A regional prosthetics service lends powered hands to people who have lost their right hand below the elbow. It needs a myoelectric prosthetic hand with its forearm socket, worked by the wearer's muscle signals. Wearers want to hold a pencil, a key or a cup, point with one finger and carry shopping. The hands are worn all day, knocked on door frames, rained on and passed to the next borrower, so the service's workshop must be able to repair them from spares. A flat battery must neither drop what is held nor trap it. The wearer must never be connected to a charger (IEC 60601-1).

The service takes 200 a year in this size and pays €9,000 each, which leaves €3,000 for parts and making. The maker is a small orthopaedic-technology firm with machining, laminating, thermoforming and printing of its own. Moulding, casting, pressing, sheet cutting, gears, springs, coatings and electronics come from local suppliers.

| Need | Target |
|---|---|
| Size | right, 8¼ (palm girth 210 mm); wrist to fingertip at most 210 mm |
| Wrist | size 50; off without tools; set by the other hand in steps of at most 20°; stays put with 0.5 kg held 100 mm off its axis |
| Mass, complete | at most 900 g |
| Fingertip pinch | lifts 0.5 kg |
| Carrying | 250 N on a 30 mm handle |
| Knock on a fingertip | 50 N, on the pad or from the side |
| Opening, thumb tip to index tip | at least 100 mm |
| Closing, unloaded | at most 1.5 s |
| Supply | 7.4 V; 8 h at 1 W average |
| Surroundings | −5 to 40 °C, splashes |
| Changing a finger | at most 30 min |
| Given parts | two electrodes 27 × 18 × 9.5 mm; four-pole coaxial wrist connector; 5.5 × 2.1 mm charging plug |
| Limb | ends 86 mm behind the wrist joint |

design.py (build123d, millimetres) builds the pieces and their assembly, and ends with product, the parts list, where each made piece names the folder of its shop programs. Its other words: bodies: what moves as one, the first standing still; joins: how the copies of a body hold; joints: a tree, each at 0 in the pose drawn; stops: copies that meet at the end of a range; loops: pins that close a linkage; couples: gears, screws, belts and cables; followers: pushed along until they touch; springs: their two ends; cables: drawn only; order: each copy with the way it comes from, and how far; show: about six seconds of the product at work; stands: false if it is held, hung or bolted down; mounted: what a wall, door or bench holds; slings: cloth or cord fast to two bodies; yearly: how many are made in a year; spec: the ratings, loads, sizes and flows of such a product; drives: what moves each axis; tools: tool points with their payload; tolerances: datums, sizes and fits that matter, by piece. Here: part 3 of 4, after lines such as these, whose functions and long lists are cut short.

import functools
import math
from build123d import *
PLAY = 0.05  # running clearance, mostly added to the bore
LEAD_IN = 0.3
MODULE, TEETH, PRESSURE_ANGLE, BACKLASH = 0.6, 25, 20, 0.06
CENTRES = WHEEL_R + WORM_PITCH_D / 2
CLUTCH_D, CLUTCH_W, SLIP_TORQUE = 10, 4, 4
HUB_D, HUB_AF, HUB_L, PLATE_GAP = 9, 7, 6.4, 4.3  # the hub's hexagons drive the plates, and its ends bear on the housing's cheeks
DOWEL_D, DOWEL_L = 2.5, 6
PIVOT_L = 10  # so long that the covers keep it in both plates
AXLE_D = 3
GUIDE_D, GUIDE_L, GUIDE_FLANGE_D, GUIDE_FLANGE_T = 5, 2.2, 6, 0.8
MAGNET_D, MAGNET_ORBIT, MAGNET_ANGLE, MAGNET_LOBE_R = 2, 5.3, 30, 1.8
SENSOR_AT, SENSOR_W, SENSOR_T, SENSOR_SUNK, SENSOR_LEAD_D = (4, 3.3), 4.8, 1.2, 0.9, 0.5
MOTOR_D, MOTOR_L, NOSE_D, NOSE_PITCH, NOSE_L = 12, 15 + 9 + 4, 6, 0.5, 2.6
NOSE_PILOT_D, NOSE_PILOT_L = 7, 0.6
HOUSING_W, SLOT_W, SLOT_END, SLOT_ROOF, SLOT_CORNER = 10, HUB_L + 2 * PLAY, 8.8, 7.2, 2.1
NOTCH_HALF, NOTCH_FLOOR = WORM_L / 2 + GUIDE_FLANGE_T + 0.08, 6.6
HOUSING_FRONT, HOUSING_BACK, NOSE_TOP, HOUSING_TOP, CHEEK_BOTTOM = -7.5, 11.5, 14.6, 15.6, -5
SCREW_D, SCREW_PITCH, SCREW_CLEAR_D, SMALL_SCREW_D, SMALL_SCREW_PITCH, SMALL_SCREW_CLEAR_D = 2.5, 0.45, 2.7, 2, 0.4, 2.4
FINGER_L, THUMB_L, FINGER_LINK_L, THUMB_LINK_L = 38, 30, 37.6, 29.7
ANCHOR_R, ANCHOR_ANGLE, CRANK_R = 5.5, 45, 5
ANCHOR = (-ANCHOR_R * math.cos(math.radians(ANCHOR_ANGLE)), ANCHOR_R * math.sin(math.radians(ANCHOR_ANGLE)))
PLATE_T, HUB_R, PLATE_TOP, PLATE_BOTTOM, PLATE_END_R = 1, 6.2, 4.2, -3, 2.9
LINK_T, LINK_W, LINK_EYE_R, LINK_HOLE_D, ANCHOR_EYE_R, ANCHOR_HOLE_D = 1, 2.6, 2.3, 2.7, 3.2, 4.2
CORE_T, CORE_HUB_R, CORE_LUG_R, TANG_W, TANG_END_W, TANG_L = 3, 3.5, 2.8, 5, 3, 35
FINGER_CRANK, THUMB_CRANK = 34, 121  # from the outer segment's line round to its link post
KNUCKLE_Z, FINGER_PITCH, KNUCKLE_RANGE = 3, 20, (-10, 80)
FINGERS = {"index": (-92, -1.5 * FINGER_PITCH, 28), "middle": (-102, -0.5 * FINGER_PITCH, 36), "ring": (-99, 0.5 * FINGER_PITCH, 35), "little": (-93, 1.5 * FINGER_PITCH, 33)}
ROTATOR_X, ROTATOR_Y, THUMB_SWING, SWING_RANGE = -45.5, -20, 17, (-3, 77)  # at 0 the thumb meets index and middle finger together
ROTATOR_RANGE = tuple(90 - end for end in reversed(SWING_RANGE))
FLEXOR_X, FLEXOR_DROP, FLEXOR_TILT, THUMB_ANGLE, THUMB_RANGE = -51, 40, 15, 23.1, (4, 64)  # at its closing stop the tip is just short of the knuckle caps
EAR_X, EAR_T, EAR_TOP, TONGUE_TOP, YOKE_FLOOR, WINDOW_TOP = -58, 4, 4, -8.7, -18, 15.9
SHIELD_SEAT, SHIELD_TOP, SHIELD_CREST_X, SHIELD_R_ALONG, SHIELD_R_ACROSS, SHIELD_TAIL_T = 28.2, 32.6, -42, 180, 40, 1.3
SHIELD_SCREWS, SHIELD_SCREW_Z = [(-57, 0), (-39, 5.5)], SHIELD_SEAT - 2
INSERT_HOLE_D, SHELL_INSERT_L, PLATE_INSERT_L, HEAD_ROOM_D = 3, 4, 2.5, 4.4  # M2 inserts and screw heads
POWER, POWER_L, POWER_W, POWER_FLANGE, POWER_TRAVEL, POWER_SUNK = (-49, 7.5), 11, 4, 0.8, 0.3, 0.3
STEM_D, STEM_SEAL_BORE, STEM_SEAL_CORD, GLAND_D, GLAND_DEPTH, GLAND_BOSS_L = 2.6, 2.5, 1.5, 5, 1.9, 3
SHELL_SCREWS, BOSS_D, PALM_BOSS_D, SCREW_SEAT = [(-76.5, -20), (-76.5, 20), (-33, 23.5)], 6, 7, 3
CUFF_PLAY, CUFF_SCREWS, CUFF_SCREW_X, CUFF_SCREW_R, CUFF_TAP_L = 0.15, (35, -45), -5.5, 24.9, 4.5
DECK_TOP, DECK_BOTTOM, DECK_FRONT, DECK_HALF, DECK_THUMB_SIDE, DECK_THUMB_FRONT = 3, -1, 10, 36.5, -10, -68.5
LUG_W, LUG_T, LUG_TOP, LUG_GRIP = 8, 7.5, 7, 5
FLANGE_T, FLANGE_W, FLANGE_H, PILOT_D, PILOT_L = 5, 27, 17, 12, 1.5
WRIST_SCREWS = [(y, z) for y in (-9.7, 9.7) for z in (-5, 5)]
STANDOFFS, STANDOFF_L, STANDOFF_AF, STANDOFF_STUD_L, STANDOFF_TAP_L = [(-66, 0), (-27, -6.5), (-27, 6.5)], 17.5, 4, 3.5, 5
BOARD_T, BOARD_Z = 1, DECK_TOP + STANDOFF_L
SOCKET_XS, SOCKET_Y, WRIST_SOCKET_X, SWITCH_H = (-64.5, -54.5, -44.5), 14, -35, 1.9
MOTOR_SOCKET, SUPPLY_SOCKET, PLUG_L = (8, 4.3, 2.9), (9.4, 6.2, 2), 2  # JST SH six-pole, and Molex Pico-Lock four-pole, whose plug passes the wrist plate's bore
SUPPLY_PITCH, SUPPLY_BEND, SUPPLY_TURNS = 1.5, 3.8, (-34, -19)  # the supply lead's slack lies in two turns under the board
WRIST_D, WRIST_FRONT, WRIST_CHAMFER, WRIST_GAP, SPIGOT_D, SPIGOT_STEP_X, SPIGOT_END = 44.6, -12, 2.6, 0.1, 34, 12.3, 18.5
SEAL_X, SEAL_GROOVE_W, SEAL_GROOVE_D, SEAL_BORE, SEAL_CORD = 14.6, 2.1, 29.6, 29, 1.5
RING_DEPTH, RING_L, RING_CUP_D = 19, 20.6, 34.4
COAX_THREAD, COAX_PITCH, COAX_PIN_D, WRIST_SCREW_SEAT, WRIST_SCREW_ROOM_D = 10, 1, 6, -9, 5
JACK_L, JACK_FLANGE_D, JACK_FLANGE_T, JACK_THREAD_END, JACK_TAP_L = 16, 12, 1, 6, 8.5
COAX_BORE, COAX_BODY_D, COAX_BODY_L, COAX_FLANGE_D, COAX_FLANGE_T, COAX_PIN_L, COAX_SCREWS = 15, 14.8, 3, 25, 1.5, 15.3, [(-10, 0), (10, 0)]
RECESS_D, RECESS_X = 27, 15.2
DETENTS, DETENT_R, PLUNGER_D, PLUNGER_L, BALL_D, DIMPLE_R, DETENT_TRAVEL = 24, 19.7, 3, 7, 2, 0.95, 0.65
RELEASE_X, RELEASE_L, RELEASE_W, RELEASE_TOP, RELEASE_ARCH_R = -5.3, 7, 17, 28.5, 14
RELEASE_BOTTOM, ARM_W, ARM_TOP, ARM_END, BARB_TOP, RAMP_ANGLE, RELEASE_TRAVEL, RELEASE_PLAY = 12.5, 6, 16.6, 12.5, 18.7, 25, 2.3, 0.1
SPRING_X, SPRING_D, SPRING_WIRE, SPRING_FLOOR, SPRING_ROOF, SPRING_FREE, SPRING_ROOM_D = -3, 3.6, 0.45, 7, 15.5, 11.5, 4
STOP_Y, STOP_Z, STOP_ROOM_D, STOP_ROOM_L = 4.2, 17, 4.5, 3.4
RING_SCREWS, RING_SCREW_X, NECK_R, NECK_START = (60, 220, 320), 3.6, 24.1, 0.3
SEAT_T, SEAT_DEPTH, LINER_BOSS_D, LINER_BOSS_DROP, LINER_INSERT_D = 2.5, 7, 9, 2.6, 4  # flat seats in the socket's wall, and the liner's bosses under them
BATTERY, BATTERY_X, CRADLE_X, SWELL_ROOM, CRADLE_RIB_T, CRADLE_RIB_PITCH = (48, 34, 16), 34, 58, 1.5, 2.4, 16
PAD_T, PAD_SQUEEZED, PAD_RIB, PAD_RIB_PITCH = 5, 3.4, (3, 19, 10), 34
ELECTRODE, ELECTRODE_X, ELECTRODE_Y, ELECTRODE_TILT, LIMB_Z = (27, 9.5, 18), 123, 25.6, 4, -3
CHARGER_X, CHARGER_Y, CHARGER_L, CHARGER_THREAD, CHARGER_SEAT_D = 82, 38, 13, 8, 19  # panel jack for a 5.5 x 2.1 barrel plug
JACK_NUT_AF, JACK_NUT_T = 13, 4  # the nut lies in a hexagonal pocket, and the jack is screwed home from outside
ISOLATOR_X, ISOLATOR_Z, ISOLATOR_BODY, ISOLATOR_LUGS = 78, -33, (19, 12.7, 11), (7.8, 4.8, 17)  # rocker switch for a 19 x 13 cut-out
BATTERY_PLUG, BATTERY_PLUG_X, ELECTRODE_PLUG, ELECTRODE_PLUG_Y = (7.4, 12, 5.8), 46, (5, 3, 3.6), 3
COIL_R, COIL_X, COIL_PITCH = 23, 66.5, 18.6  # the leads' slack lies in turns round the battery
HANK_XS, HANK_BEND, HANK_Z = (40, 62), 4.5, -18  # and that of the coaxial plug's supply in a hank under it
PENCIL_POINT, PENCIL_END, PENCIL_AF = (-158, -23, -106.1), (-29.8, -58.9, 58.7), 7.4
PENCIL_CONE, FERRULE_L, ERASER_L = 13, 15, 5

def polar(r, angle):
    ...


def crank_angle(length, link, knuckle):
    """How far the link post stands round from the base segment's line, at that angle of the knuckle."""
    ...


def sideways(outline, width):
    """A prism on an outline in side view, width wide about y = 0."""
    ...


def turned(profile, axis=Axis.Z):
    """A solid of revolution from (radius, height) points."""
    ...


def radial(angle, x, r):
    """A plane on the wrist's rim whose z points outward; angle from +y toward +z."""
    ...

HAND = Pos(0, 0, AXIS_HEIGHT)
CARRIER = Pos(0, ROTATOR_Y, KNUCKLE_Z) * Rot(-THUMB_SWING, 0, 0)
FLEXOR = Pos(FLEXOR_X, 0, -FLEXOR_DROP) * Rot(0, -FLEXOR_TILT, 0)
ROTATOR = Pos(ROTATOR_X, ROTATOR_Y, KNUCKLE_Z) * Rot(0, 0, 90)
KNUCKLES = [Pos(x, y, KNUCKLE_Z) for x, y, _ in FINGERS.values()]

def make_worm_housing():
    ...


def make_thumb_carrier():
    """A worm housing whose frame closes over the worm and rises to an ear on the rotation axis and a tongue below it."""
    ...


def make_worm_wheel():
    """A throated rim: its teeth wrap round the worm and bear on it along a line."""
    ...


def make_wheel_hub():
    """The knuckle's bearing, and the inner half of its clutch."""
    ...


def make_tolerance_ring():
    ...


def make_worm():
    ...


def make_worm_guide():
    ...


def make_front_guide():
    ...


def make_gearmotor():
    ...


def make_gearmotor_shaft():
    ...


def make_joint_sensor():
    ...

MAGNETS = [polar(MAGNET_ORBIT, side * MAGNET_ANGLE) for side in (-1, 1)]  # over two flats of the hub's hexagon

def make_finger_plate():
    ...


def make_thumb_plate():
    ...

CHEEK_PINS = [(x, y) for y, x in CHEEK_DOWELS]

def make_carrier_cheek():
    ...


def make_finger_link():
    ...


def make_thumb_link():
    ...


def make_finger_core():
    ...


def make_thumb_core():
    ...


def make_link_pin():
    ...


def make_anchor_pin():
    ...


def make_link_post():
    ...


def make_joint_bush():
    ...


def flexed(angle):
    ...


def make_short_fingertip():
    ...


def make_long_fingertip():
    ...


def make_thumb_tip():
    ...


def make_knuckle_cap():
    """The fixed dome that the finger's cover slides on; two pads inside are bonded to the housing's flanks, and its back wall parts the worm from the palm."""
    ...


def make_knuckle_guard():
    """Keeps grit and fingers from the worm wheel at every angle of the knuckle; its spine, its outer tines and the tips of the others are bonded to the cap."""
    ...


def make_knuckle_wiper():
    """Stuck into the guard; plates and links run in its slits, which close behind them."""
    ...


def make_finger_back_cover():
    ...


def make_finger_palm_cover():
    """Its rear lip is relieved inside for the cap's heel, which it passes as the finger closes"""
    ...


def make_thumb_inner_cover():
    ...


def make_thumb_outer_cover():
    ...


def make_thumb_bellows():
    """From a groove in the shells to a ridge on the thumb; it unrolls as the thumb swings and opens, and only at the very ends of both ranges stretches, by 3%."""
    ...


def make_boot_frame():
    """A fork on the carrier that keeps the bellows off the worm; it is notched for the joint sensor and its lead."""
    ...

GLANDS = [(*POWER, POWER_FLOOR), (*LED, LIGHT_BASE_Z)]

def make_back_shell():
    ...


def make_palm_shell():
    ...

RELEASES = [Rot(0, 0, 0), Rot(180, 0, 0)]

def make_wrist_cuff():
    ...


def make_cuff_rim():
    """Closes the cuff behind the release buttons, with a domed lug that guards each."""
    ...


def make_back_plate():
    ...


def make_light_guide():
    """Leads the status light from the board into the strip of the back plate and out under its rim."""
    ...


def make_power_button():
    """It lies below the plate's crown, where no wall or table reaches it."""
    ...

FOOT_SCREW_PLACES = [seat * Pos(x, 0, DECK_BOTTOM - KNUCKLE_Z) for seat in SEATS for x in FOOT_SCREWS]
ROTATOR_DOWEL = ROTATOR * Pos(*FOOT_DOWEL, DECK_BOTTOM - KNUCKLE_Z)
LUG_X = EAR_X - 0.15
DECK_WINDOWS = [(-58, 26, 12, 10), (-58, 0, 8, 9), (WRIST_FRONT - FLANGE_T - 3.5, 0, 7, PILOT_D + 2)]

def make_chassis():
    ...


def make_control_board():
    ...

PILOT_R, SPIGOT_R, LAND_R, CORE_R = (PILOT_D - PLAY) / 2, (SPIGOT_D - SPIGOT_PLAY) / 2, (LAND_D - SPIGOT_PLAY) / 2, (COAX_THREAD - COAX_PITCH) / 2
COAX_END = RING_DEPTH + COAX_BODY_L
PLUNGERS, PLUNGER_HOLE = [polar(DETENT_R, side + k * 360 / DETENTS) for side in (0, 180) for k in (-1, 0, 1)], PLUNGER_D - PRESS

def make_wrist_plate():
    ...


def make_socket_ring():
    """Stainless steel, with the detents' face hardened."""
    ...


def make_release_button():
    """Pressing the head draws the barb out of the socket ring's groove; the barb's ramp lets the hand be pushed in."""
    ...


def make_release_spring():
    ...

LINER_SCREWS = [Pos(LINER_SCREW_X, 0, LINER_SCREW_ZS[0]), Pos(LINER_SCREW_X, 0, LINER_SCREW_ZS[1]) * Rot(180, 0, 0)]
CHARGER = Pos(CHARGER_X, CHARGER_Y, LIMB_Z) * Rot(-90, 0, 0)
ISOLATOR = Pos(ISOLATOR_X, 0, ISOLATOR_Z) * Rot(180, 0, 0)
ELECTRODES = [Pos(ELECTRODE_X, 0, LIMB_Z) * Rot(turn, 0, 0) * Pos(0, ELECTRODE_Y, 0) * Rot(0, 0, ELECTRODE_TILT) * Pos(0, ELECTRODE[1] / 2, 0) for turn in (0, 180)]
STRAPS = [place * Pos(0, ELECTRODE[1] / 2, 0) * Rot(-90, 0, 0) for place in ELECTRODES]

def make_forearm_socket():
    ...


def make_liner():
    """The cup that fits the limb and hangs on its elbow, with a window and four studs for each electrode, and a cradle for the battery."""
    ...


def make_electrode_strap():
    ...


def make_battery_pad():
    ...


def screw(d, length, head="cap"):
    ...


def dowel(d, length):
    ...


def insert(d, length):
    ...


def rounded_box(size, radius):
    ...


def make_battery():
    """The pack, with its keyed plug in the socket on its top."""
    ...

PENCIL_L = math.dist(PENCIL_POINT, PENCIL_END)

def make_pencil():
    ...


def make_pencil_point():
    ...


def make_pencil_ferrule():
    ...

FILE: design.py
def make_pencil_eraser():
    with BuildPart() as eraser:
        with Locations((0, 0, PENCIL_L - ERASER_L / 2)):
            Cylinder(PENCIL_AF / 2 - 0.3, ERASER_L)
        fillet(eraser.edges().filter_by(GeomType.CIRCLE).sort_by(Axis.Z)[-1], 1.2)
    return eraser.part


def standoff():
    """M2 male to female, 4 across flats; z = 0 is the face that bears on the chassis."""
    with BuildPart() as post:
        with BuildSketch():
            RegularPolygon(STANDOFF_AF / 2, 6, major_radius=False)
        extrude(amount=STANDOFF_L)
        Cylinder(SMALL_SCREW_D / 2, STANDOFF_STUD_L, align=(Align.CENTER, Align.CENTER, Align.MAX))
        with Locations((0, 0, STANDOFF_L)):
            Cylinder(SMALL_SCREW_D / 2, 2 * STANDOFF_TAP_L, mode=Mode.SUBTRACT)
    return post.part


def make_coaxial_jack():
    """Its flange seats in the spigot's end; z = 0 is the flange's outer face."""
    bore, tail = COAX_PIN_D / 2, CORE_R - 0.1
    with BuildPart() as jack:
        add(turned([(0, -JACK_L), (tail, -JACK_L), (tail, -JACK_THREAD_END), (COAX_THREAD / 2, -JACK_THREAD_END), (COAX_THREAD / 2, -JACK_FLANGE_T), (JACK_FLANGE_D / 2, -JACK_FLANGE_T), (JACK_FLANGE_D / 2, 0),
                    (bore + 0.5, 0), (bore, -0.5), (bore, 2 - JACK_L), (0, 2 - JACK_L)]))
    return jack.part


def make_coaxial_plug():
    """Four rings on the pin; in its back the sockets of battery and electrodes. z = 0 bears on the ring's floor."""
    front, pin = -COAX_FLANGE_T, (COAX_PIN_D - PLAY) / 2
    with BuildPart() as plug:
        add(turned([(0, front - COAX_PIN_L), (pin - 0.8, front - COAX_PIN_L), (pin, front - COAX_PIN_L + 1), (pin, front), (COAX_FLANGE_D / 2, front), (COAX_FLANGE_D / 2, 0), (COAX_BODY_D / 2, 0),
                    (COAX_BODY_D / 2, COAX_BODY_L - LEAD_IN), (COAX_BODY_D / 2 - LEAD_IN, COAX_BODY_L), (0, COAX_BODY_L)]))
        with Locations(*((z, y) for y, z in COAX_SCREWS)):
            Hole(SMALL_SCREW_CLEAR_D / 2)
    return plug.part


def make_plunger():
    with BuildPart() as case:
        add(turned([(0, -PLUNGER_L), (PLUNGER_D / 2 - 0.2, -PLUNGER_L), (PLUNGER_D / 2, 0.2 - PLUNGER_L), (PLUNGER_D / 2, 0), ((BALL_D + PLAY) / 2, 0), ((BALL_D + PLAY) / 2, -3), (0, -3)]))
    return case.part


def make_switch():
    with BuildPart() as switch:
        Box(4.2, 2.8, SWITCH_H - 0.5, align=(Align.CENTER, Align.CENTER, Align.MIN))
        with Locations((0, 0, SWITCH_H - 0.5)):
            Cylinder(0.85, 2 * (0.4 + POWER_TRAVEL), mode=Mode.SUBTRACT)
    return switch.part


def make_plugged_socket(size):
    """A board socket with its keyed plug in it; the lead leaves toward +y."""
    with BuildPart() as socket:
        Box(*size, align=(Align.CENTER, Align.CENTER, Align.MIN))
        with Locations((0, size[1] / 2, size[2] / 2)):
            Box(size[0] - 1, 2 * PLUG_L, size[2] - 0.5)
    return socket.part


def make_charging_jack():
    with BuildPart() as jack:
        add(turned([(0, -CHARGER_L), (3.25, -CHARGER_L), (3.25, -8), (CHARGER_THREAD / 2, -8), (CHARGER_THREAD / 2, 0), (5, 0), (5, 2), (2.85, 2), (2.85, -7), (1, -7), (1, 1), (0, 1)]))
    return jack.part


def make_jack_cap():
    with BuildPart() as cap:
        add(turned([(1.1, -3), (2.9, -3), (2.9, 2), (5.5, 2), (5.5, 3.2), (0, 3.2), (0, 1.2), (1.1, 1.2)]))
    return cap.part


def make_isolator():
    length, width, _ = ISOLATOR_BODY
    with BuildPart() as switch:
        for size in (ISOLATOR_BODY, ISOLATOR_LUGS):
            Box(*size, align=(Align.CENTER, Align.CENTER, Align.MAX))
        Box(length + 2, width + 2.3, 2, align=(Align.CENTER, Align.CENTER, Align.MIN))
        add(sideways([(-8, 2), (8, 2), (8, 5), (0, 3), (-8, 2.6)], 10))
    return switch.part


def make_jack_nut():
    with BuildPart() as nut:
        with BuildSketch():
            RegularPolygon(JACK_NUT_AF / 2, 6, major_radius=False)
            Circle(CHARGER_THREAD / 2, mode=Mode.SUBTRACT)
        extrude(amount=JACK_NUT_T)
    return nut.part


# ---------------------------------------------------------------- where everything stands

def flat(y):
    """Stands a flat or round piece across a drive frame, with its z = 0 at y and its z toward -y."""
    return Pos(0, y, 0) * Rot(90, 0, 0)


def point(place, x=0.0, y=0.0, z=0.0):
    return [round(v, 4) for v in (place * Pos(x, y, z)).position]


def way(place, x, y, z):
    return [round(b - a, 4) for a, b in zip(point(place), point(place, x, y, z))]


DIGITS = [*FINGERS, "thumb"]
DRIVES = [*DIGITS, "thumb rotation"]
MOUNT = dict(zip(DRIVES, [*(HAND * k for k in KNUCKLES), HAND * CARRIER * FLEXOR, HAND * ROTATOR]))
ANGLE = dict(zip(DRIVES, [*(f[2] for f in FINGERS.values()), THUMB_ANGLE, 90 - THUMB_SWING]))
BARS = {d: (THUMB_L, THUMB_LINK_L, THUMB_CRANK) if d == "thumb" else (FINGER_L, FINGER_LINK_L, FINGER_CRANK) for d in DIGITS}
BASE = {d: MOUNT[d] * flexed(ANGLE[d]) for d in DRIVES}
OUTER = {d: BASE[d] * Pos(-length, 0, 0) * flexed(crank_angle(length, link, ANGLE[d]) - crank) for d, (length, link, crank) in BARS.items()}
LINK_POST = {d: OUTER[d] * flexed(BARS[d][2]) * Pos(-CRANK_R, 0, 0) for d in DIGITS}
LINK_ANCHOR = {d: MOUNT[d] * Pos(ANCHOR[0], 0, ANCHOR[1]) for d in DIGITS}
LINK = {d: LINK_ANCHOR[d] * flexed(math.degrees(math.atan2(-reach.Z, -reach.X))) for d in DIGITS for reach in [(LINK_ANCHOR[d].inverse() * LINK_POST[d]).position]}
MOTOR = {d: MOUNT[d] * Pos(HOUSING_BACK, 0, CENTRES) * Rot(0, -90, 0) for d in DRIVES}
SHAFT = {d: MOTOR[d] * Rot(0, 0, 180 - TEETH * (ANGLE[d] - 90)) for d in DRIVES}
PLATE_YS = (-PLATE_GAP / 2, PLATE_GAP / 2 + PLATE_T)
LINK_YS = (-HOUSING_W / 2 - PLAY, HOUSING_W / 2 + PLAY + LINK_T)
FLANKS = [Pos(0, side * HOUSING_W / 2, 0) * Rot(-side * 90, 0, 0) for side in (-1, 1)]
ALONG_X = Rot(0, 90, 0)
BOARD_TOP = HAND * Pos(0, 0, BOARD_Z + BOARD_T)
MOTOR_SOCKETS = [BOARD_TOP * Pos(x, side * SOCKET_Y, 0) * Rot(0, 0, 90 - side * 90) for side in (-1, 1) for x in SOCKET_XS]
PENCIL = HAND * Plane(PENCIL_POINT, z_dir=Vector(PENCIL_END) - Vector(PENCIL_POINT)).location
BALL_X = DIMPLE_R - BALL_D / 2 * math.sqrt(2)

if __name__ == "__main__":
    housing, guide, motor, shaft, worm, wheel = make_worm_housing(), make_worm_guide(), make_gearmotor(), make_gearmotor_shaft(), make_worm(), make_worm_wheel()
    front_guide, hub, clutch = make_front_guide(), make_wheel_hub(), make_tolerance_ring()
    finger_plate, thumb_plate, cheek, finger_link, thumb_link = make_finger_plate(), make_thumb_plate(), make_carrier_cheek(), make_finger_link(), make_thumb_link()
    core, bush, post, link_pin, cap, guard = make_finger_core(), make_joint_bush(), make_link_post(), make_link_pin(), make_knuckle_cap(), make_knuckle_guard()
    anchor_pin, wiper, sensor, magnet, strap = make_anchor_pin(), make_knuckle_wiper(), make_joint_sensor(), dowel(MAGNET_D, PLATE_T), make_electrode_strap()
    back_cover, palm_cover, short_tip, long_tip = make_finger_back_cover(), make_finger_palm_cover(), make_short_fingertip(), make_long_fingertip()
    axle, pin, pivot = dowel(AXLE_D, HOUSING_W), dowel(DOWEL_D, DOWEL_L), dowel(DOWEL_D, PIVOT_L)
    release, spring, plunger, ball, spacer = make_release_button(), make_release_spring(), make_plunger(), Sphere(BALL_D / 2), standoff()
    frame_screw, shell_screw, pan_screw, sunk_screw, stop_screw, liner_screw = screw(2.5, 8), screw(2, 12), screw(2, 4, "pan"), screw(2.5, 6, "countersunk"), screw(2, 6), screw(3, 6, "button")
    stem_seal = Torus((STEM_SEAL_BORE + STEM_SEAL_CORD) / 2, STEM_SEAL_CORD / 2)
    shell_insert, plate_insert, liner_insert = insert(2, SHELL_INSERT_L), insert(2, PLATE_INSERT_L), insert(3, 4)
    motor_socket, electrode, electrode_plug = make_plugged_socket(MOTOR_SOCKET), rounded_box(ELECTRODE, 1), rounded_box(ELECTRODE_PLUG, 0.5)
    assembly = Compound(children=[
        HAND * make_forearm_socket(),  # Forearm socket-1
        HAND * make_liner(),  # Liner-1
        HAND * make_socket_ring(),  # Socket ring-1
        *[HAND * radial(a, RING_SCREW_X, NECK_R).location * sunk_screw for a in RING_SCREWS],  # Ring screw
        *[HAND * place * liner_screw for place in LINER_SCREWS],  # Liner screw
        *[HAND * place * Pos(0, 0, -LINER_BOSS_DROP) * liner_insert for place in LINER_SCREWS],  # Liner insert
        HAND * Pos(BATTERY_X, 0, LIMB_Z) * make_battery(),  # Battery-1
        HAND * Pos(BATTERY_X - PAD_T, 0, LIMB_Z) * ALONG_X * make_battery_pad(),  # Battery pad-1
        *[HAND * place * electrode for place in ELECTRODES],  # Electrode
        *[HAND * place * Pos(-(ELECTRODE[0] + ELECTRODE_PLUG[0]) / 2, ELECTRODE_PLUG_Y, 0) * electrode_plug for place in ELECTRODES],  # Electrode plug
        *[HAND * place * strap for place in STRAPS],  # Electrode strap
        HAND * ISOLATOR * make_isolator(),  # Main switch-1
        HAND * CHARGER * make_jack_cap(),  # Jack cap-1
        HAND * CHARGER * make_charging_jack(),  # Charging jack-1
        HAND * CHARGER * Pos(0, 0, -SEAT_T - JACK_NUT_T) * make_jack_nut(),  # Jack nut-1
        HAND * Pos(RING_DEPTH, 0, 0) * ALONG_X * make_coaxial_plug(),  # Coaxial plug-1

        *[HAND * Pos(RING_DEPTH - COAX_FLANGE_T, y, z) * Rot(0, -90, 0) * pan_screw for y, z in COAX_SCREWS],  # Plug screw
        HAND * Pos(RECESS_X, 0, 0) * ALONG_X * make_coaxial_jack(),  # Coaxial jack-1
        HAND * make_wrist_plate(),  # Wrist plate-1
        HAND * Pos(SEAL_X + SEAL_GROOVE_W / 2, 0, 0) * ALONG_X * Torus((SEAL_BORE + SEAL_CORD) / 2, SEAL_CORD / 2),  # Wrist seal-1
        *[HAND * Pos(-WRIST_GAP, y, z) * ALONG_X * plunger for y, z in PLUNGERS],  # Detent plunger
        *[HAND * Pos(BALL_X, y, z) * ball for y, z in PLUNGERS],  # Detent ball
        *[HAND * side * release for side in RELEASES],  # Release button
        *[HAND * side * Pos(SPRING_X, 0, SPRING_FLOOR) * spring for side in RELEASES],  # Release spring
        *[HAND * side * Pos(WRIST_FRONT, STOP_Y, STOP_Z) * Rot(0, -90, 0) * stop_screw for side in RELEASES],  # Stop screw
        HAND * make_wrist_cuff(),  # Wrist cuff-1
        HAND * make_cuff_rim(),  # Cuff rim-1
        *[HAND * radial(a, CUFF_SCREW_X, CUFF_SCREW_R).location * sunk_screw for a in CUFF_SCREWS],  # Cuff screw
        HAND * make_chassis(),  # Chassis-1
        *[HAND * Pos(WRIST_SCREW_SEAT, y, z) * ALONG_X * frame_screw for y, z in WRIST_SCREWS],  # Wrist screw
        *[MOUNT[d] * housing for d in DRIVES if d != "thumb"],  # Worm housing
        *[HAND * place * Rot(180, 0, 0) * frame_screw for place in FOOT_SCREW_PLACES],  # Foot screw
        HAND * ROTATOR_DOWEL * pin,  # Rotator dowel-1
        HAND * CARRIER * make_thumb_carrier(),  # Thumb carrier-1
        *[BASE["thumb rotation"] * flat(y) * cheek for y in PLATE_YS],  # Carrier cheek
        *[BASE["thumb rotation"] * flat(DOWEL_L / 2) * Pos(x, y, 0) * pin for x, y in CHEEK_PINS],  # Cheek dowel
        HAND * CARRIER * Pos(EAR_X + EAR_T / 2, 0, 0) * ALONG_X * bush,  # Carrier bush-1
        HAND * CARRIER * Pos(LUG_X - LUG_GRIP, 0, 0) * ALONG_X * pivot,  # Carrier pivot-1
        *[MOUNT[d] * Pos(-NOTCH_HALF, 0, CENTRES) * ALONG_X * front_guide for d in DRIVES],  # Front guide
        *[MOUNT[d] * Pos(NOTCH_HALF, 0, CENTRES) * Rot(0, -90, 0) * guide for d in DRIVES],  # Worm guide
        *[MOTOR[d] * motor for d in DRIVES],  # Gearmotor
        *[SHAFT[d] * shaft for d in DRIVES],  # Gearmotor shaft
        *[SHAFT[d] * Pos(0, 0, HOUSING_BACK) * worm for d in DRIVES],  # Worm
        *[BASE[d] * flat(0) * wheel for d in DRIVES],  # Worm wheel
        *[BASE[d] * flat(0) * clutch for d in DRIVES],  # Tolerance ring
        *[BASE[d] * flat(0) * hub for d in DRIVES],  # Wheel hub
        *[MOUNT[d] * flat(HOUSING_W / 2) * axle for d in DRIVES],  # Axle
        *[BASE[d] * flat(PLATE_YS[0]) * Pos(*at, 0) * magnet for d in DRIVES for at in MAGNETS],  # Joint magnet
        *[MOUNT[d] * flat(SENSOR_SUNK - HOUSING_W / 2) * sensor for d in DRIVES],  # Joint sensor
        *[BASE[d] * flat(y) * finger_plate for d in FINGERS for y in PLATE_YS],  # Finger plate
        *[BASE["thumb"] * flat(y) * thumb_plate for y in PLATE_YS],  # Thumb plate
        *[LINK[d] * flat(y) * finger_link for d in FINGERS for y in LINK_YS],  # Finger link
        *[LINK["thumb"] * flat(y) * thumb_link for y in LINK_YS],  # Thumb link
        *[LINK_ANCHOR[d] * side * anchor_pin for d in DIGITS for side in FLANKS],  # Anchor pin
        *[LINK_POST[d] * side * link_pin for d in DIGITS for side in FLANKS],  # Link pin
        *[LINK_POST[d] * flat(0) * post for d in DIGITS],  # Link post
        *[OUTER[d] * flat(0) * bush for d in DIGITS],  # Joint bush
        *[OUTER[d] * flat(PIVOT_L / 2) * pivot for d in DIGITS],  # Joint pivot
        *[OUTER[d] * flat(CORE_T / 2) * core for d in FINGERS],  # Finger core
        OUTER["thumb"] * flat(CORE_T / 2) * make_thumb_core(),  # Thumb core-1
        *[OUTER[d] * short_tip for d in ("index", "little")],  # Short fingertip
        *[OUTER[d] * long_tip for d in ("middle", "ring")],  # Long fingertip
        OUTER["thumb"] * make_thumb_tip(),  # Thumb tip-1
        *[MOUNT[d] * cap for d in FINGERS],  # Knuckle cap
        *[MOUNT[d] * guard for d in FINGERS],  # Knuckle guard
        *[MOUNT[d] * wiper for d in FINGERS],  # Knuckle wiper
        *[BASE[d] * back_cover for d in FINGERS],  # Finger back cover
        *[BASE[d] * palm_cover for d in FINGERS],  # Finger palm cover
        BASE["thumb"] * make_thumb_inner_cover(),  # Thumb inner cover-1
        BASE["thumb"] * make_thumb_outer_cover(),  # Thumb outer cover-1
        HAND * CARRIER * make_thumb_bellows(),  # Thumb bellows-1
        HAND * CARRIER * make_boot_frame(),  # Boot frame-1
        *[HAND * Pos(x, y, DECK_TOP) * spacer for x, y in STANDOFFS],  # Standoff
        HAND * Pos(0, 0, BOARD_Z) * make_control_board(),  # Control board-1
        *[BOARD_TOP * Pos(x, y, 0) * pan_screw for x, y in STANDOFFS],  # Board screw
        *[place * motor_socket for place in MOTOR_SOCKETS],  # Motor socket
        HAND * Pos(WRIST_SOCKET_X, 0, BOARD_Z) * Rot(180, 0, -90) * make_plugged_socket(SUPPLY_SOCKET),  # Supply socket-1
        BOARD_TOP * Pos(*POWER, 0) * make_switch(),  # Power switch-1
        BOARD_TOP * Pos(*POWER, SWITCH_H - 0.45) * Cylinder(0.8, 0.9),  # Switch plunger-1
        HAND * make_back_shell(),  # Back shell-1
        HAND * make_palm_shell(),  # Palm shell-1
        *[HAND * Pos(x, y, DECK_TOP + SHELL_INSERT_L) * shell_insert for x, y in SHELL_SCREWS],  # Shell insert
        *[HAND * Pos(x, y, DECK_BOTTOM - SCREW_SEAT) * Rot(180, 0, 0) * shell_screw for x, y in SHELL_SCREWS],  # Shell screw
        HAND * make_back_plate(),  # Back plate-1
        *[HAND * Pos(x, y, SHIELD_SEAT + PLATE_INSERT_L) * plate_insert for x, y in SHIELD_SCREWS],  # Plate insert
        *[HAND * Pos(x, y, SHIELD_SCREW_Z) * Rot(180, 0, 0) * pan_screw for x, y in SHIELD_SCREWS],  # Plate screw
        HAND * make_light_guide(),  # Light guide-1
        HAND * make_power_button(),  # Power button-1
        *[HAND * Pos(x, y, z - GLAND_DEPTH + STEM_SEAL_CORD / 2) * stem_seal for x, y, z in GLANDS],  # Stem seal
        PENCIL * make_pencil(),  # Pencil-1
        PENCIL * make_pencil_point(),  # Pencil point-1
        PENCIL * make_pencil_ferrule(),  # Pencil ferrule-1
        PENCIL * make_pencil_eraser(),  # Pencil eraser-1
    ])


def made(name, material, finish):
    return {name: {"folder": name.lower().replace(" ", "_"), "material": material, "finish": finish}}


def thread(male, d, pitch, start, end):
    return [{"male": male, "d": d, "pitch": pitch, "from": start, "to": end}]


def copies(piece, *numbers):
    return [f"{piece}-{n}" for n in numbers]


BLACK, GREY, RUBBER, GREY_RUBBER = "#1c1c1e paint", "#35373b plastic", "#2a2b2e rubber", "#35373b rubber"
HARD_COAT = "hard anodised aluminium"  # the spigot turns in the steel ring
ALLOY, HARD_STAINLESS, BRONZE = "aluminium 7075-T6", "stainless spring steel 301", "phosphor bronze"
# The 15 mm motor gives 0.9 mN m for good and 2 at its limit of 1 A, and runs free at 35,000 rpm on 7.4 V; the head passes 73%, the greased worm and its thrust faces 40%
MOTOR_RATED, MOTOR_PEAK, MOTOR_RPM, EFFICIENCY, HEAD_RATIO = 0.0009, 0.002, 35000, 0.29, 100
GEARMOTOR = f"12 mm DC gearmotor 7.4 V 2 W: coreless motor 12 x 15, 2 mN m peak, {HEAD_RATIO}:1 spur head and magnetic encoder"  # ordered with this shaft and nose
PENCIL_NAME, PLUNGER_NAME, SWITCH_NAME = "pencil, hexagonal, with eraser", "stainless spring ball plunger 3 x 7, press fit, 8 to 11 N", "tactile switch KMR2, 4 N, 32 V 50 mA"
BATTERY_NAME = "lithium polymer battery 2S 7.4 V 1.3 Ah with protection and balancing board, thermistor, 4 A resettable fuse and keyed plug"
ELECTRODE_NAME = "active EMG electrode 27 x 18 x 9.5, 6 to 8.4 V 1 mA, 0 to 5 V out, with keyed plug"
NOSE_THREAD = thread(True, NOSE_D, NOSE_PITCH, [0, 0, NOSE_PILOT_L], [0, 0, NOSE_L])

PIECES = {
    **made("Forearm socket", "PA12", "#20282c paint"), **made("Liner", "PA12", "#8a8d90 plastic"), **made("Socket ring", "stainless steel 420", "stainless steel"), **made("Wrist plate", ALLOY, HARD_COAT),
    **made("Release button", ALLOY, "#c4c6c8 aluminium"), **made("Release spring", HARD_STAINLESS, "stainless steel"), **made("Wrist cuff", "PA12", BLACK), **made("Cuff rim", "PA12", BLACK), **made("Chassis", ALLOY, "aluminium"),
    **made("Worm housing", ALLOY, "aluminium"), **made("Thumb carrier", ALLOY, "aluminium"), **made("Carrier cheek", HARD_STAINLESS, "stainless steel"), **made("Worm guide", BRONZE, "bronze"),
    **made("Worm", "stainless steel 420", "stainless steel"),  # hardened to 50 HRC, so that the wheels don't wear it
    **made("Worm wheel", "beryllium bronze CuBe2", "bronze"),  # copper-beryllium, age-hardened to 40 HRC, with a yield near 1,000 MPa; its dust is toxic
    **made("Wheel hub", BRONZE, "bronze"), **made("Front guide", BRONZE, "bronze"), **made("Joint bush", BRONZE, "bronze"),
    "Carrier bush": {"folder": "joint_bush", "material": BRONZE, "finish": "bronze"},
    **made("Finger plate", HARD_STAINLESS, "stainless steel"), **made("Thumb plate", HARD_STAINLESS, "stainless steel"), **made("Finger link", HARD_STAINLESS, "stainless steel"), **made("Thumb link", HARD_STAINLESS, "stainless steel"),
    **made("Finger core", HARD_STAINLESS, "stainless steel"), **made("Thumb core", HARD_STAINLESS, "stainless steel"), **made("Link pin", BRONZE, "bronze"), **made("Anchor pin", BRONZE, "bronze"),
    **made("Link post", "stainless steel 420", "stainless steel"),  # from bar that is sold quenched and tempered (1.4021 QT800), with a yield of 600 MPa
    **made("Short fingertip", "rubber NBR", RUBBER), **made("Long fingertip", "rubber NBR", RUBBER), **made("Thumb tip", "rubber NBR", RUBBER),
    **made("Thumb bellows", "rubber CR", GREY_RUBBER), **made("Boot frame", "PA12", GREY),
    **made("Knuckle cap", "PA12", GREY), **made("Knuckle guard", "PA12", GREY), **made("Finger back cover", "PA12", GREY), **made("Finger palm cover", "PA12", GREY), **made("Thumb inner cover", "PA12", BLACK), **made("Thumb outer cover", "PA12", BLACK),
    **made("Back shell", "PA12", BLACK), **made("Palm shell", "PA12", GREY), **made("Back plate", "PA12", BLACK), **made("Light guide", "resin", "#f59a23 plastic"), **made("Power button", "resin", "#c4c6c8 plastic"),
    **made("Control board", "FR4", "green"), **made("Battery pad", "foam", "black foam"), **made("Knuckle wiper", "foam", "black foam"), **made("Electrode strap", "rubber CR", RUBBER),
    # All screws, the motors' noses and both jacks go in with medium thread lock, which is no piece
    "Ring screw": {"bought": "ISO10642 M2.5x6", "finish": "stainless steel"}, "Cuff screw": {"bought": "ISO10642 M2.5x6", "finish": "stainless steel"},
    "Liner screw": {"bought": "ISO7380 M3x6", "finish": "stainless steel"}, "Liner insert": {"bought": "INSERT M3x4"},
    "Stop screw": {"bought": "ISO4762 M2x6"}, "Wrist screw": {"bought": "ISO4762 M2.5x8"}, "Foot screw": {"bought": "ISO4762 M2.5x8"}, "Shell screw": {"bought": "ISO4762 M2x12"},
    "Board screw": {"bought": "ISO7045 M2x4"}, "Plate screw": {"bought": "ISO7045 M2x4"}, "Plug screw": {"bought": "ISO7045 M2x4"}, "Shell insert": {"bought": "INSERT M2x4"}, "Plate insert": {"bought": "INSERT M2x2.5"},
    "Cheek dowel": {"bought": "ISO2338 2.5x6"}, "Axle": {"bought": "ISO2338 3x10"}, "Joint pivot": {"bought": "ISO2338 2.5x10"}, "Carrier pivot": {"bought": "ISO2338 2.5x10"}, "Rotator dowel": {"bought": "ISO2338 2.5x6"},
    "Joint magnet": {"bought": "MAGNET 2x1"}, "Joint sensor": {"bought": "potted three-axis Hall position sensor 4.8 x 4.8 x 1.2 with lead, 3.3 V 2 mA, absolute PWM output", "finish": "black plastic", "grams": 0.1},
    "Wrist seal": {"bought": f"ORING {SEAL_BORE}x{SEAL_CORD}"}, "Stem seal": {"bought": f"ORING {STEM_SEAL_BORE}x{STEM_SEAL_CORD}"}, "Charging jack": {"bought": "JACK 5.5x2.1"}, "Jack nut": {"bought": "ISO4035 M8x1"},
    "Standoff": {"bought": "aluminium hex standoff M2 x 17.5, male to female", "material": "aluminium", "finish": "aluminium", "grams": 0.6,
                 "threads": thread(True, SMALL_SCREW_D, SMALL_SCREW_PITCH, [0, 0, 0], [0, 0, -STANDOFF_STUD_L]) + thread(False, SMALL_SCREW_D, SMALL_SCREW_PITCH, [0, 0, STANDOFF_L], [0, 0, STANDOFF_L - STANDOFF_TAP_L])},
    "Gearmotor": {"bought": GEARMOTOR, "finish": "stainless steel", "grams": 13, "threads": NOSE_THREAD}, "Gearmotor shaft": {"bought": GEARMOTOR, "finish": "steel", "grams": 1.1},
    "Tolerance ring": {"bought": f"stainless tolerance ring {CLUTCH_D} x {CLUTCH_W}, torque limiter, slips at {SLIP_TORQUE} N m", "finish": "stainless steel", "grams": 0.15},
    "Battery": {"bought": BATTERY_NAME, "finish": "#2d5fa8 plastic", "grams": 58},
    "Electrode": {"bought": ELECTRODE_NAME, "finish": "#c9b79c plastic", "grams": 4.5}, "Electrode plug": {"bought": ELECTRODE_NAME, "finish": "grey plastic", "grams": 0.1},
    "Main switch": {"bought": "sealed rocker switch, two-pole changeover, 24 V 6 A", "finish": "black plastic", "grams": 4.5},
    "Jack cap": {"bought": "rubber dust cap for a 5.5 mm barrel socket", "material": "rubber", "finish": "black rubber", "grams": 0.3},
    "Coaxial plug": {"bought": "four-pole coaxial wrist plug (slip ring) with flange, 12 V 5 A", "finish": "brass", "grams": 6},
    "Coaxial jack": {"bought": "four-pole coaxial wrist jack (slip ring) 12 V 5 A", "finish": "black plastic", "grams": 3, "threads": thread(True, COAX_THREAD, COAX_PITCH, [0, 0, -JACK_FLANGE_T], [0, 0, -JACK_THREAD_END])},
    "Detent plunger": {"bought": PLUNGER_NAME, "finish": "stainless steel", "grams": 0.25}, "Detent ball": {"bought": PLUNGER_NAME, "finish": "stainless steel", "grams": 0.033},
    "Motor socket": {"bought": "JST SH 6-pole socket with plug, 50 V 1 A", "finish": "white plastic", "grams": 0.2}, "Supply socket": {"bought": "Molex Pico-Lock 1.5 mm 4-pole socket with plug, 150 V 3 A", "finish": "black plastic", "grams": 0.2},
    "Power switch": {"bought": SWITCH_NAME, "finish": "stainless steel", "grams": 0.05}, "Switch plunger": {"bought": SWITCH_NAME, "finish": "black plastic", "grams": 0.01},
    "Pencil": {"bought": PENCIL_NAME, "finish": "#ff9a1f paint", "material": "cedar", "grams": 4, "prop": True}, "Pencil point": {"bought": PENCIL_NAME, "finish": "#e2c3a0 paint", "material": "cedar", "grams": 0.1, "prop": True},
    "Pencil ferrule": {"bought": PENCIL_NAME, "finish": "brass", "grams": 0.4, "prop": True}, "Pencil eraser": {"bought": PENCIL_NAME, "finish": "#f0697a plastic", "grams": 0.3, "prop": True},
}


def digit(d):
    """The names of one drive's and digit's copies."""
    k, thumb = DRIVES.index(d) + 1, d == "thumb"
    n, pair = k - (k > 5), (2 * k - 1, 2 * k)
    return {"housing": "Thumb carrier-1" if thumb else f"Worm housing-{n}", "motor": f"Gearmotor-{k}", "shaft": f"Gearmotor shaft-{k}", "clutch": f"Tolerance ring-{k}", "hub": f"Wheel hub-{k}",
            "guides": [f"Front guide-{k}", f"Worm guide-{k}"], "worm": f"Worm-{k}", "wheel": f"Worm wheel-{k}", "axle": f"Axle-{k}", "screws": copies("Foot screw", 2 * n - 1, 2 * n),
            "plates": copies("Thumb plate", 1, 2) if thumb else copies("Carrier cheek", 1, 2) if k > 5 else copies("Finger plate", *pair), "links": copies("Thumb link", 1, 2) if thumb else copies("Finger link", *pair),
            "anchor pins": copies("Anchor pin", *pair), "post pins": copies("Link pin", *pair), "magnets": copies("Joint magnet", *pair), "sensor": f"Joint sensor-{k}", "post": f"Link post-{k}", "bush": f"Joint bush-{k}", "pivot": f"Joint pivot-{k}",
            "core": "Thumb core-1" if thumb else f"Finger core-{k}", "cap": [] if thumb else [f"Knuckle cap-{k}", f"Knuckle guard-{k}", f"Knuckle wiper-{k}"],
            "covers": ["Thumb inner cover-1", "Thumb outer cover-1"] if thumb else [f"Finger back cover-{k}", f"Finger palm cover-{k}"],
            "tip": {"index": "Short fingertip-1", "middle": "Long fingertip-1", "ring": "Long fingertip-2", "little": "Short fingertip-2"}.get(d, "Thumb tip-1")}


def put(what, place=HAND, direction=None, travel=30, **more):
    step = {"put": [what] if isinstance(what, str) else what, **more}
    return {**step, "from": way(place, *direction), "travel": travel} if direction else step


PART = {d: digit(d) for d in DRIVES}
JOINT = {**{d: f"{d} knuckle" for d in FINGERS}, "thumb": "thumb flexion", "thumb rotation": "thumb rotation"}
STANDS_ON = {d: "thumb carrier" if d == "thumb" else "palm" for d in DRIVES}
TURNS = {d: "thumb carrier" if d == "thumb rotation" else f"{d} base" for d in DRIVES}
RANGE = {**{d: KNUCKLE_RANGE for d in FINGERS}, "thumb": THUMB_RANGE, "thumb rotation": ROTATOR_RANGE}
BALLS = {f"detent {k}": f"Detent ball-{k}" for k in range(1, len(PLUNGERS) + 1)}
UP, DOWN, FORWARD, BACK, LEFT, RIGHT = (0, 0, 1), (0, 0, -1), (-1, 0, 0), (1, 0, 0), (0, -1, 0), (0, 1, 0)

BODIES = {
    "socket": ["Forearm socket-1"],
    "palm": ["Chassis-1", "Wrist plate-1", "Coaxial jack-1", "Wrist seal-1", "Wrist cuff-1", "Cuff rim-1", "Carrier pivot-1", "Rotator dowel-1", "Control board-1", "Supply socket-1", "Power switch-1", "Back shell-1", "Palm shell-1", "Back plate-1",
             "Light guide-1", "Stem seal-1", "Stem seal-2",
             *(c for piece, count in (("Detent plunger", len(PLUNGERS)), ("Release spring", 2), ("Stop screw", 2), ("Cuff screw", 2), ("Wrist screw", 4), ("Foot screw", 10), ("Standoff", 3),
                                                                          ("Board screw", 3), ("Motor socket", 6), ("Shell insert", 3), ("Shell screw", 3), ("Plate insert", 2), ("Plate screw", 2)) for c in copies(piece, *range(1, count + 1)))],
    "thumb carrier": ["Thumb bellows-1", "Boot frame-1", "Carrier bush-1", "Cheek dowel-1", "Cheek dowel-2"],
    "upper release": ["Release button-1"], "lower release": ["Release button-2"], **{name: [ball] for name, ball in BALLS.items()}, "power button": ["Power button-1", "Switch plunger-1"],
    "pencil": ["Pencil-1", "Pencil point-1", "Pencil ferrule-1", "Pencil eraser-1"]}
JOINS = [["Socket ring-1", "Forearm socket-1", "glue"], ["Main switch-1", "Forearm socket-1", "glue"], ["Jack cap-1", "Charging jack-1", "press"], ["Cuff rim-1", "Wrist cuff-1", "glue"],
         ["Carrier bush-1", "Thumb carrier-1", "press"], ["Carrier pivot-1", "Chassis-1", "press"], ["Light guide-1", "Back plate-1", "glue"], ["Battery pad-1", "Battery-1", "glue"], ["Boot frame-1", "Thumb carrier-1", "glue"],
         *(["Rotator dowel-1", piece, "press"] for piece in ("Chassis-1", PART["thumb rotation"]["housing"])), *([f"Electrode-{k}", f"Electrode strap-{k}", "glue"] for k in (1, 2)),
         *([pin, piece, "press"] for pin in copies("Cheek dowel", 1, 2) for piece in ("Thumb carrier-1", *copies("Carrier cheek", 1, 2))),
         *([c, holder, kind] for piece, count, holder, kind in (("Detent plunger", len(PLUNGERS), "Wrist plate-1", "press"), ("Shell insert", 3, "Back shell-1", "press"), ("Plate insert", 2, "Back plate-1", "press"),
                                                                ("Liner insert", 2, "Liner-1", "press"), ("Electrode strap", 2, "Liner-1", "snap"), ("Motor socket", 6, "Control board-1", "solder"),
                                                                ("Supply socket", 1, "Control board-1", "solder"), ("Power switch", 1, "Control board-1", "solder")) for c in copies(piece, *range(1, count + 1)))]
JOINTS = [{"name": "wrist", "type": "hinge", "on": "socket", "moves": "palm", "at": point(HAND), "axis": BACK, "holds_by": ["Detent ball-1", "Socket ring-1"]},
          *({"name": name, "type": "slide", "on": "palm", "moves": name, "at": point(HAND, BALL_X, *at), "axis": BACK, "range": [-DETENT_TRAVEL, 0]} for name, at in zip(BALLS, PLUNGERS)),
          *({"name": name, "type": "slide", "on": "palm", "moves": name, "at": point(HAND * side, RELEASE_X, 0, ARM_TOP), "axis": way(side, *DOWN), "range": [0, RELEASE_TRAVEL]} for name, side in zip(("upper release", "lower release"), RELEASES)),
          {"name": "power button", "type": "slide", "on": "palm", "moves": "power button", "at": point(HAND, *POWER, SHIELD_SEAT), "axis": DOWN, "range": [0, POWER_TRAVEL], "holds_by": "hand"},  # the switch's own dome brings it back
          {"name": "pencil", "type": "slide", "on": "palm", "moves": "pencil", "at": point(PENCIL, 0, 0, 60), "axis": way(PENCIL, *UP), "range": [0, 190], "loose": True, "holds_by": ["Thumb tip-1", "Pencil-1"]}]
LOOPS, COUPLES, MOTOR_DRIVES = [], [], []
for d in (DRIVES[-1], *DIGITS):
    p, across = PART[d], way(MOUNT[d], *LEFT)
    BODIES[STANDS_ON[d]] += [p["housing"], p["motor"], p["axle"], *p["guides"], p["sensor"]]
    BODIES[TURNS[d]] = [*BODIES.get(TURNS[d], []), p["wheel"], p["clutch"], p["hub"], *p["plates"], *p["magnets"]]
    BODIES[f"{d} worm"] = [p["worm"], p["shaft"]]
    JOINS += [[c, p["housing"], "press"] for c in (p["axle"], *p["guides"])] + [[p["hub"], c, "press"] for c in (p["clutch"], *p["plates"])] + [[p["clutch"], p["wheel"], "press"]]
    JOINS += [*([c, p["plates"][0], "glue"] for c in p["magnets"]), [p["sensor"], p["housing"], "glue"]]
    JOINTS += [{"name": JOINT[d], "type": "hinge", "on": STANDS_ON[d], "moves": TURNS[d], "at": point(MOUNT[d]), "axis": across, "range": [round(end - ANGLE[d], 1) for end in RANGE[d]]},
               {"name": f"{d} worm", "type": "hinge", "on": STANDS_ON[d], "moves": f"{d} worm", "at": point(MOTOR[d]), "axis": way(MOTOR[d], *UP)}]
    COUPLES += [{"follows": f"{d} worm", "drive": JOINT[d], "ratio": -TEETH, "between": [p["worm"], p["wheel"]]}]
    ratio = TEETH * HEAD_RATIO
    MOTOR_DRIVES += [{"joint": JOINT[d], "by": [p["motor"], p["shaft"]], "rated": round(MOTOR_RATED * ratio * EFFICIENCY, 2), "peak": round(MOTOR_PEAK * ratio * EFFICIENCY, 2), "speed": int(6 * MOTOR_RPM / ratio)}]
    if d in DIGITS:
        BODIES[STANDS_ON[d]] += [*p["anchor pins"], *p["cap"]]
        BODIES[TURNS[d]] += [p["pivot"], *p["covers"]]
        BODIES[f"{d} tip"] = [p["core"], p["tip"], p["bush"], p["post"], *p["post pins"]]
        BODIES[f"{d} links"] = p["links"]
        JOINS += [*([c, p["housing"], "press"] for c in p["anchor pins"]), *([c, p["post"], "press"] for c in p["post pins"]), *([p["pivot"], c, "press"] for c in p["plates"]),
                  [p["bush"], p["core"], "press"], [p["post"], p["core"], "press"], [p["tip"], p["core"], "glue"], *([c, holder, "glue"] for c, holder in zip(p["cap"], (p["housing"], *p["cap"]))),
                  [*p["covers"], "glue"], *([c, plate, "glue"] for c in p["covers"] for plate in p["plates"])]
        JOINTS += [{"name": f"{d} outer joint", "type": "hinge", "on": TURNS[d], "moves": f"{d} tip", "at": point(OUTER[d]), "axis": across},
                   {"name": f"{d} links", "type": "hinge", "on": STANDS_ON[d], "moves": f"{d} links", "at": point(LINK_ANCHOR[d]), "axis": across}]
        LOOPS += [{"between": [f"{d} links", f"{d} tip"], "at": point(LINK_POST[d]), "axis": across}]


def guide_steps(d):
    return [put(guide, path=[way(MOUNT[d], -side * (GUIDE_L + 0.3), 0, 0), way(MOUNT[d], 0, -12, 0)]) for guide, side in zip(PART[d]["guides"], (-1, 1))] + [put(PART[d]["sensor"], MOUNT[d], LEFT, 5)]


def wheel_steps(d):
    p = PART[d]
    return [put(p["hub"]), *(put(c, MOUNT[d], LEFT, 8) for c in (p["clutch"], p["wheel"], p["plates"][0], *p["magnets"])), put(p["plates"][1], MOUNT[d], RIGHT, 8)]


def motor_steps(d):
    p = PART[d]
    return [put(p["worm"], path=[way(MOUNT[d], 0, 0, 0.5), way(MOUNT[d], 0, -12, 0)]) if d == "thumb" else put(p["worm"], MOUNT[d], UP, 12), put([p["motor"], p["shaft"]], MOUNT[d], BACK, 22)]


def digit_group(d):
    p, mount = PART[d], MOUNT[d]
    sides = (LEFT, RIGHT)
    return {"group": d, "steps": [
        put(p["housing"]), *guide_steps(d), {"group": f"{d} base", "steps": wheel_steps(d)}, put(f"@{d} base", mount, DOWN, 20), put(p["axle"], mount, RIGHT, 12), *motor_steps(d),
        {"group": f"{d} core", "steps": [put(p["core"]), put([p["bush"], p["post"]], mount, RIGHT, 10)]}, put(f"@{d} core", BASE[d], (-0.6, 0, -0.8), 15), put(p["pivot"], mount, RIGHT, 8),
        *(put(link, mount, side, 5) for link, side in zip(p["links"], sides)), *(put(list(pins), mount, side, 5) for pins, side in zip(zip(p["anchor pins"], p["post pins"]), sides)),
        *([] if d == "thumb" else [put(p["cap"][0], mount, UP, 40), {"group": f"{d} guard", "steps": [put(p["cap"][1]), put(p["cap"][2], mount, (0.6, 0, 0.8), 10)]}, put(f"@{d} guard", mount, DOWN, 40)]),
        *(put(cover, BASE[d], (0, 0, side) if d == "thumb" else (-0.5, 0, side * 0.866), 20) for cover, side in zip(p["covers"], (1, -1))),
        *([] if d == "thumb" else [put(p["tip"], OUTER[d], FORWARD, 36)])]}


ROTATOR_PART, THUMB_FRAME = PART["thumb rotation"], HAND * CARRIER
ORDER = [
    put("Chassis-1"),
    {"group": "rotator", "steps": [put(ROTATOR_PART["housing"]), *guide_steps("thumb rotation")]}, put("@rotator", HAND, UP), put(ROTATOR_PART["screws"], HAND, DOWN, 12), put("Rotator dowel-1", HAND, DOWN, 10),
    {"group": "carrier", "steps": [digit_group("thumb"), put("@thumb"), put("Carrier bush-1", HAND, FORWARD, 6), {"group": "rotator wheel", "steps": wheel_steps("thumb rotation")},
                                   put("@rotator wheel", THUMB_FRAME, UP, 20), put(copies("Cheek dowel", 1, 2), HAND, BACK, 8)]},
    put("@carrier", THUMB_FRAME, DOWN), put("Carrier pivot-1", HAND, BACK, 24), put(ROTATOR_PART["axle"], HAND, BACK, 12), *motor_steps("thumb rotation"),
    *(step for d in FINGERS for step in (digit_group(d), put(f"@{d}", path=[[0, 0, 1.2], [-60, 0, 0]]), put(PART[d]["screws"], HAND, DOWN, 12))),
    {"group": "wrist", "steps": [
        put("Wrist plate-1"), put("Coaxial jack-1", HAND, BACK, 20), *(put([f"Detent plunger-{k}", f"Detent ball-{k}"], HAND, BACK, 26) for k in range(1, len(PLUNGERS) + 1)), put("Wrist seal-1", HAND, BACK, 6),
        put("Wrist cuff-1", HAND, FORWARD, 30), *(put(f"Cuff screw-{k + 1}", radial(a, 0, 1).location, UP, 10) for k, a in enumerate(CUFF_SCREWS)),
        *(put(f"{piece}-{k + 1}", side, UP, 22) for piece in ("Release spring", "Release button") for k, side in enumerate(RELEASES)), put(copies("Stop screw", 1, 2), HAND, FORWARD, 30), put("Cuff rim-1", HAND, BACK, 24)]},
    put("@wrist", HAND, BACK, 40), put(copies("Wrist screw", 1, 2, 3, 4), HAND, BACK, 36),
    put(copies("Standoff", 1, 2, 3), HAND, UP),
    {"group": "board", "steps": [put("Control board-1"), put(copies("Motor socket", *range(1, 7)), HAND, UP, 5), put("Supply socket-1", HAND, DOWN, 5), put(["Power switch-1", "Switch plunger-1"], HAND, UP, 5)]},
    put("@board", path=[[-2, 0, 0], [0, 0, 30]]), put(copies("Board screw", 1, 2, 3), HAND, UP, 10),
    {"group": "back", "steps": [
        put("Back shell-1"), put(copies("Shell insert", 1, 2, 3), HAND, DOWN, 8), put(copies("Stem seal", 1, 2), HAND, UP, 6),
        {"group": "back plate", "steps": [put("Back plate-1"), put([*copies("Plate insert", 1, 2), "Power button-1"], HAND, DOWN, 12), put("Light guide-1", HAND, DOWN, 10)]},
        put("@back plate", HAND, UP, 12), put(copies("Plate screw", 1, 2), HAND, DOWN, 10)]},
    put("@back", HAND, UP, 40), put("Palm shell-1", path=[[0, 0, -19], [-3, 0, 0], [0, 90, 0]]), put(copies("Shell screw", 1, 2, 3), HAND, DOWN, 30),
    put("Boot frame-1", MOUNT["thumb"], DOWN, 25), put("Thumb bellows-1", along="Thumb outer cover-1"), put("Thumb tip-1", OUTER["thumb"], FORWARD, 30),
    {"group": "socket", "steps": [
        put("Forearm socket-1"),
        put("Socket ring-1", HAND, FORWARD),
        *(put(f"Ring screw-{k + 1}", radial(a, 0, 1).location, UP, 10) for k, a in enumerate(RING_SCREWS)),
        put("Jack nut-1", CHARGER, DOWN, 12), put("Charging jack-1", CHARGER, UP, 16), put("Jack cap-1", CHARGER, UP, 8), put("Main switch-1", ISOLATOR, UP, 20),
        {"group": "liner", "steps": [put("Liner-1"), *(put(f"Liner insert-{k + 1}", place, UP, 8) for k, place in enumerate(LINER_SCREWS)),
                                     *(put([f"Electrode-{k + 1}", f"Electrode plug-{k + 1}"], place, RIGHT, 15) for k, place in enumerate(ELECTRODES)),
                                     *(put(f"Electrode strap-{k + 1}", place, UP, 6) for k, place in enumerate(STRAPS)),
                                     put("Battery-1", HAND, FORWARD), put("Battery pad-1", HAND, FORWARD, 5)]},
        put("@liner", HAND, BACK, 160), *(put(f"Liner screw-{k + 1}", place, UP, 10) for k, place in enumerate(LINER_SCREWS)),
        put("Coaxial plug-1", HAND, FORWARD), put(copies("Plug screw", 1, 2), HAND, FORWARD)]},
    put("@socket", HAND, BACK, 40, aside={f"Release button-{k + 1}": way(side, 0, 0, -RELEASE_TRAVEL) for k, side in enumerate(RELEASES)}),
    put(BODIES["pencil"], PENCIL, UP, 190)]


def motor_lead(d, socket, *route):
    """A flat six-core lead from a motor's tail, along route (place and heading in the hand), into its plug."""
    plug = MOTOR_SOCKETS[socket]
    start = [STANDS_ON[d], point(MOTOR[d], MOTOR_D / 2, 0, 3 - MOTOR_L), way(MOTOR[d], 1, 0, 0)] if d == "thumb" else ["palm", point(MOTOR[d], 0, 0, -MOTOR_L), way(MOTOR[d], *DOWN)]
    return {"d": 0.7, "finish": "grey plastic", "through": [start, *(["palm", point(HAND, *at), heading] for at, heading in route), ["palm", point(plug, 0, MOTOR_SOCKET[1] / 2 + PLUG_L, MOTOR_SOCKET[2] / 2), way(plug, *LEFT)]]}


def sensor_lead(d):
    """A flat three-core lead from a joint sensor, along the housing's flank and the motor, to the pads at the motor's tail where the six-core lead ends."""
    (x, z), y, tail, (side, low) = SENSOR_AT, -HOUSING_W / 2 - SENSOR_LEAD_D, HOUSING_BACK + MOTOR_L, polar(MOTOR_D / 2 + SENSOR_LEAD_D, 210)
    over_frame = [((x, y, z + SENSOR_W / 4), UP), ((x + 4, y, z + 5.4), BACK), ((HOUSING_BACK + 1, side, CENTRES + low), BACK)]
    start = over_frame if d == "thumb" else [((x + SENSOR_W / 4, y, z), BACK), ((HOUSING_BACK, y, z), BACK)]
    route = [*start, ((HOUSING_BACK + 8, side, CENTRES + low), BACK), ((tail - 6, side, CENTRES + low), BACK), ((tail - 1, side + SENSOR_LEAD_D, CENTRES + low + 0.3), (0.9, 0.35, 0.2))]
    return {"d": SENSOR_LEAD_D, "finish": "grey plastic", "through": [[STANDS_ON[d], point(MOUNT[d], *at), way(MOUNT[d], *heading)] for at, heading in route]}


def lead(d, finish, body_name, *route):
    return {"d": d, "finish": finish, "through": [[body_name, point(HAND, *at), heading] for at, heading in route]}


def coil(start, count, dx):
    """Places and headings, 60 degrees apart, of a lead that winds forward round the battery."""
    return [((COIL_X + dx - (angle - 80) * COIL_PITCH / 360, y, LIMB_Z + z), [round(v, 3) for v in (-COIL_PITCH / math.tau / COIL_R, *polar(1, angle + 90))])
            for angle in range(start, start + 60 * count, 60) for y, z in [polar(COIL_R, angle)]]

def supply_route(y):
    """From the jack, up through the deck's window and twice round into the plug."""
    top, (front, back) = BOARD_Z - SUPPLY_SOCKET[2] / 2, SUPPLY_TURNS
    turns = [(front, FORWARD), (front - SUPPLY_BEND, UP), (front, BACK), (back, BACK), (back + SUPPLY_BEND, UP), (back, FORWARD)]
    return [((RECESS_X - JACK_L, y, 0), FORWARD), ((WRIST_FRONT - PILOT_L, y, 0), FORWARD), ((DECK_WINDOWS[-1][0] - DECK_WINDOWS[-1][2] / 2, y, top - 4 * SUPPLY_BEND), FORWARD),
            *(((x, y, top - k * SUPPLY_BEND), heading) for (x, heading), k in zip(turns, (4, 3, 2, 2, 1, 0))), ((WRIST_SOCKET_X + SUPPLY_SOCKET[1] / 2 + PLUG_L, y, top), FORWARD)]


def hank_route(by):
    """From the main switch, to and fro under the battery, and up into the coaxial plug's back; the two poles lie by above and below the middle."""
    (front, back), z, r = HANK_XS, HANK_Z + by, HANK_BEND
    turns = [(back, -2, FORWARD), (front, -2, FORWARD), (front - r, -1, RIGHT), (front, 0, BACK), (back - r, 0, BACK), (back, 1, RIGHT), (back - r, 2, FORWARD), (front, 2, FORWARD)]
    return [((ISOLATOR_X - ISOLATOR_LUGS[0] / 2, 0, z), FORWARD), *(((x, k * r, z), heading) for x, k, heading in turns), ((COAX_END + r, 3 - by, -9), UP), ((COAX_END, 3 - by, -9 + r), FORWARD)]


# Rails. Battery: 6 to 8.4 V, with its own protection and a 4 A fuse, to the main switch, which changes both poles over: to the coaxial plug and the electrodes, or to the charging jack.
# So an 8.4 V lithium charger is never joined to the wearer, and the switch is the wearer's stop: it cuts everything, and the worms keep the grip.
# VBAT: 3 A at most, through the coaxial plug and the supply lead to J7, fuse F1 and power switch Q1; it feeds the six bridges and U8.
# +3V3: 87 mA from U8, for the controller U1, the bridges' logic, the six encoders, the six joint sensors and the Bluetooth module A1, through which thresholds, grips and firmware are set.
# Motors, one six-core lead each (two cores for the motor, 3.3 V, ground, the encoder's pulses, the joint sensor's angle): middle J1 on bridge U2, index J2 on U3, thumb flexion J3 on U4, ring J4 on U5, little J5 on U6, thumb rotation J6 on U7.
# U1 reads the shunts, and holds each bridge to 1 A and all to 2.5 A: the digits come to full force in turn, and the worms keep it without brakes.
# The joint sensors lie behind the clutches and give each joint's true angle, also at switching on and after a slip; the encoders give speed. No drive is run against a stop.
# Electrodes: three-core leads to the plug, whose two signal rings reach U1's ADC through dividers. The leads in the socket lie in turns, so that liner and coaxial plug can each be drawn out and unplugged.
# The power button SW1 works U9, which drives Q1. A short press stops all motors where they are; held for 1.5 s it cuts VBAT without U1, and so does U1's watchdog.
# The hand never opens by itself: on a low battery the buzzer BZ1 warns, and it switches off with its grip kept. A dead hand's digits are pulled open against their clutches.
POLES, LUGS_Z = ((0.8, "red plastic"), (-0.8, "black plastic")), ISOLATOR_Z + ISOLATOR_LUGS[2] - 2
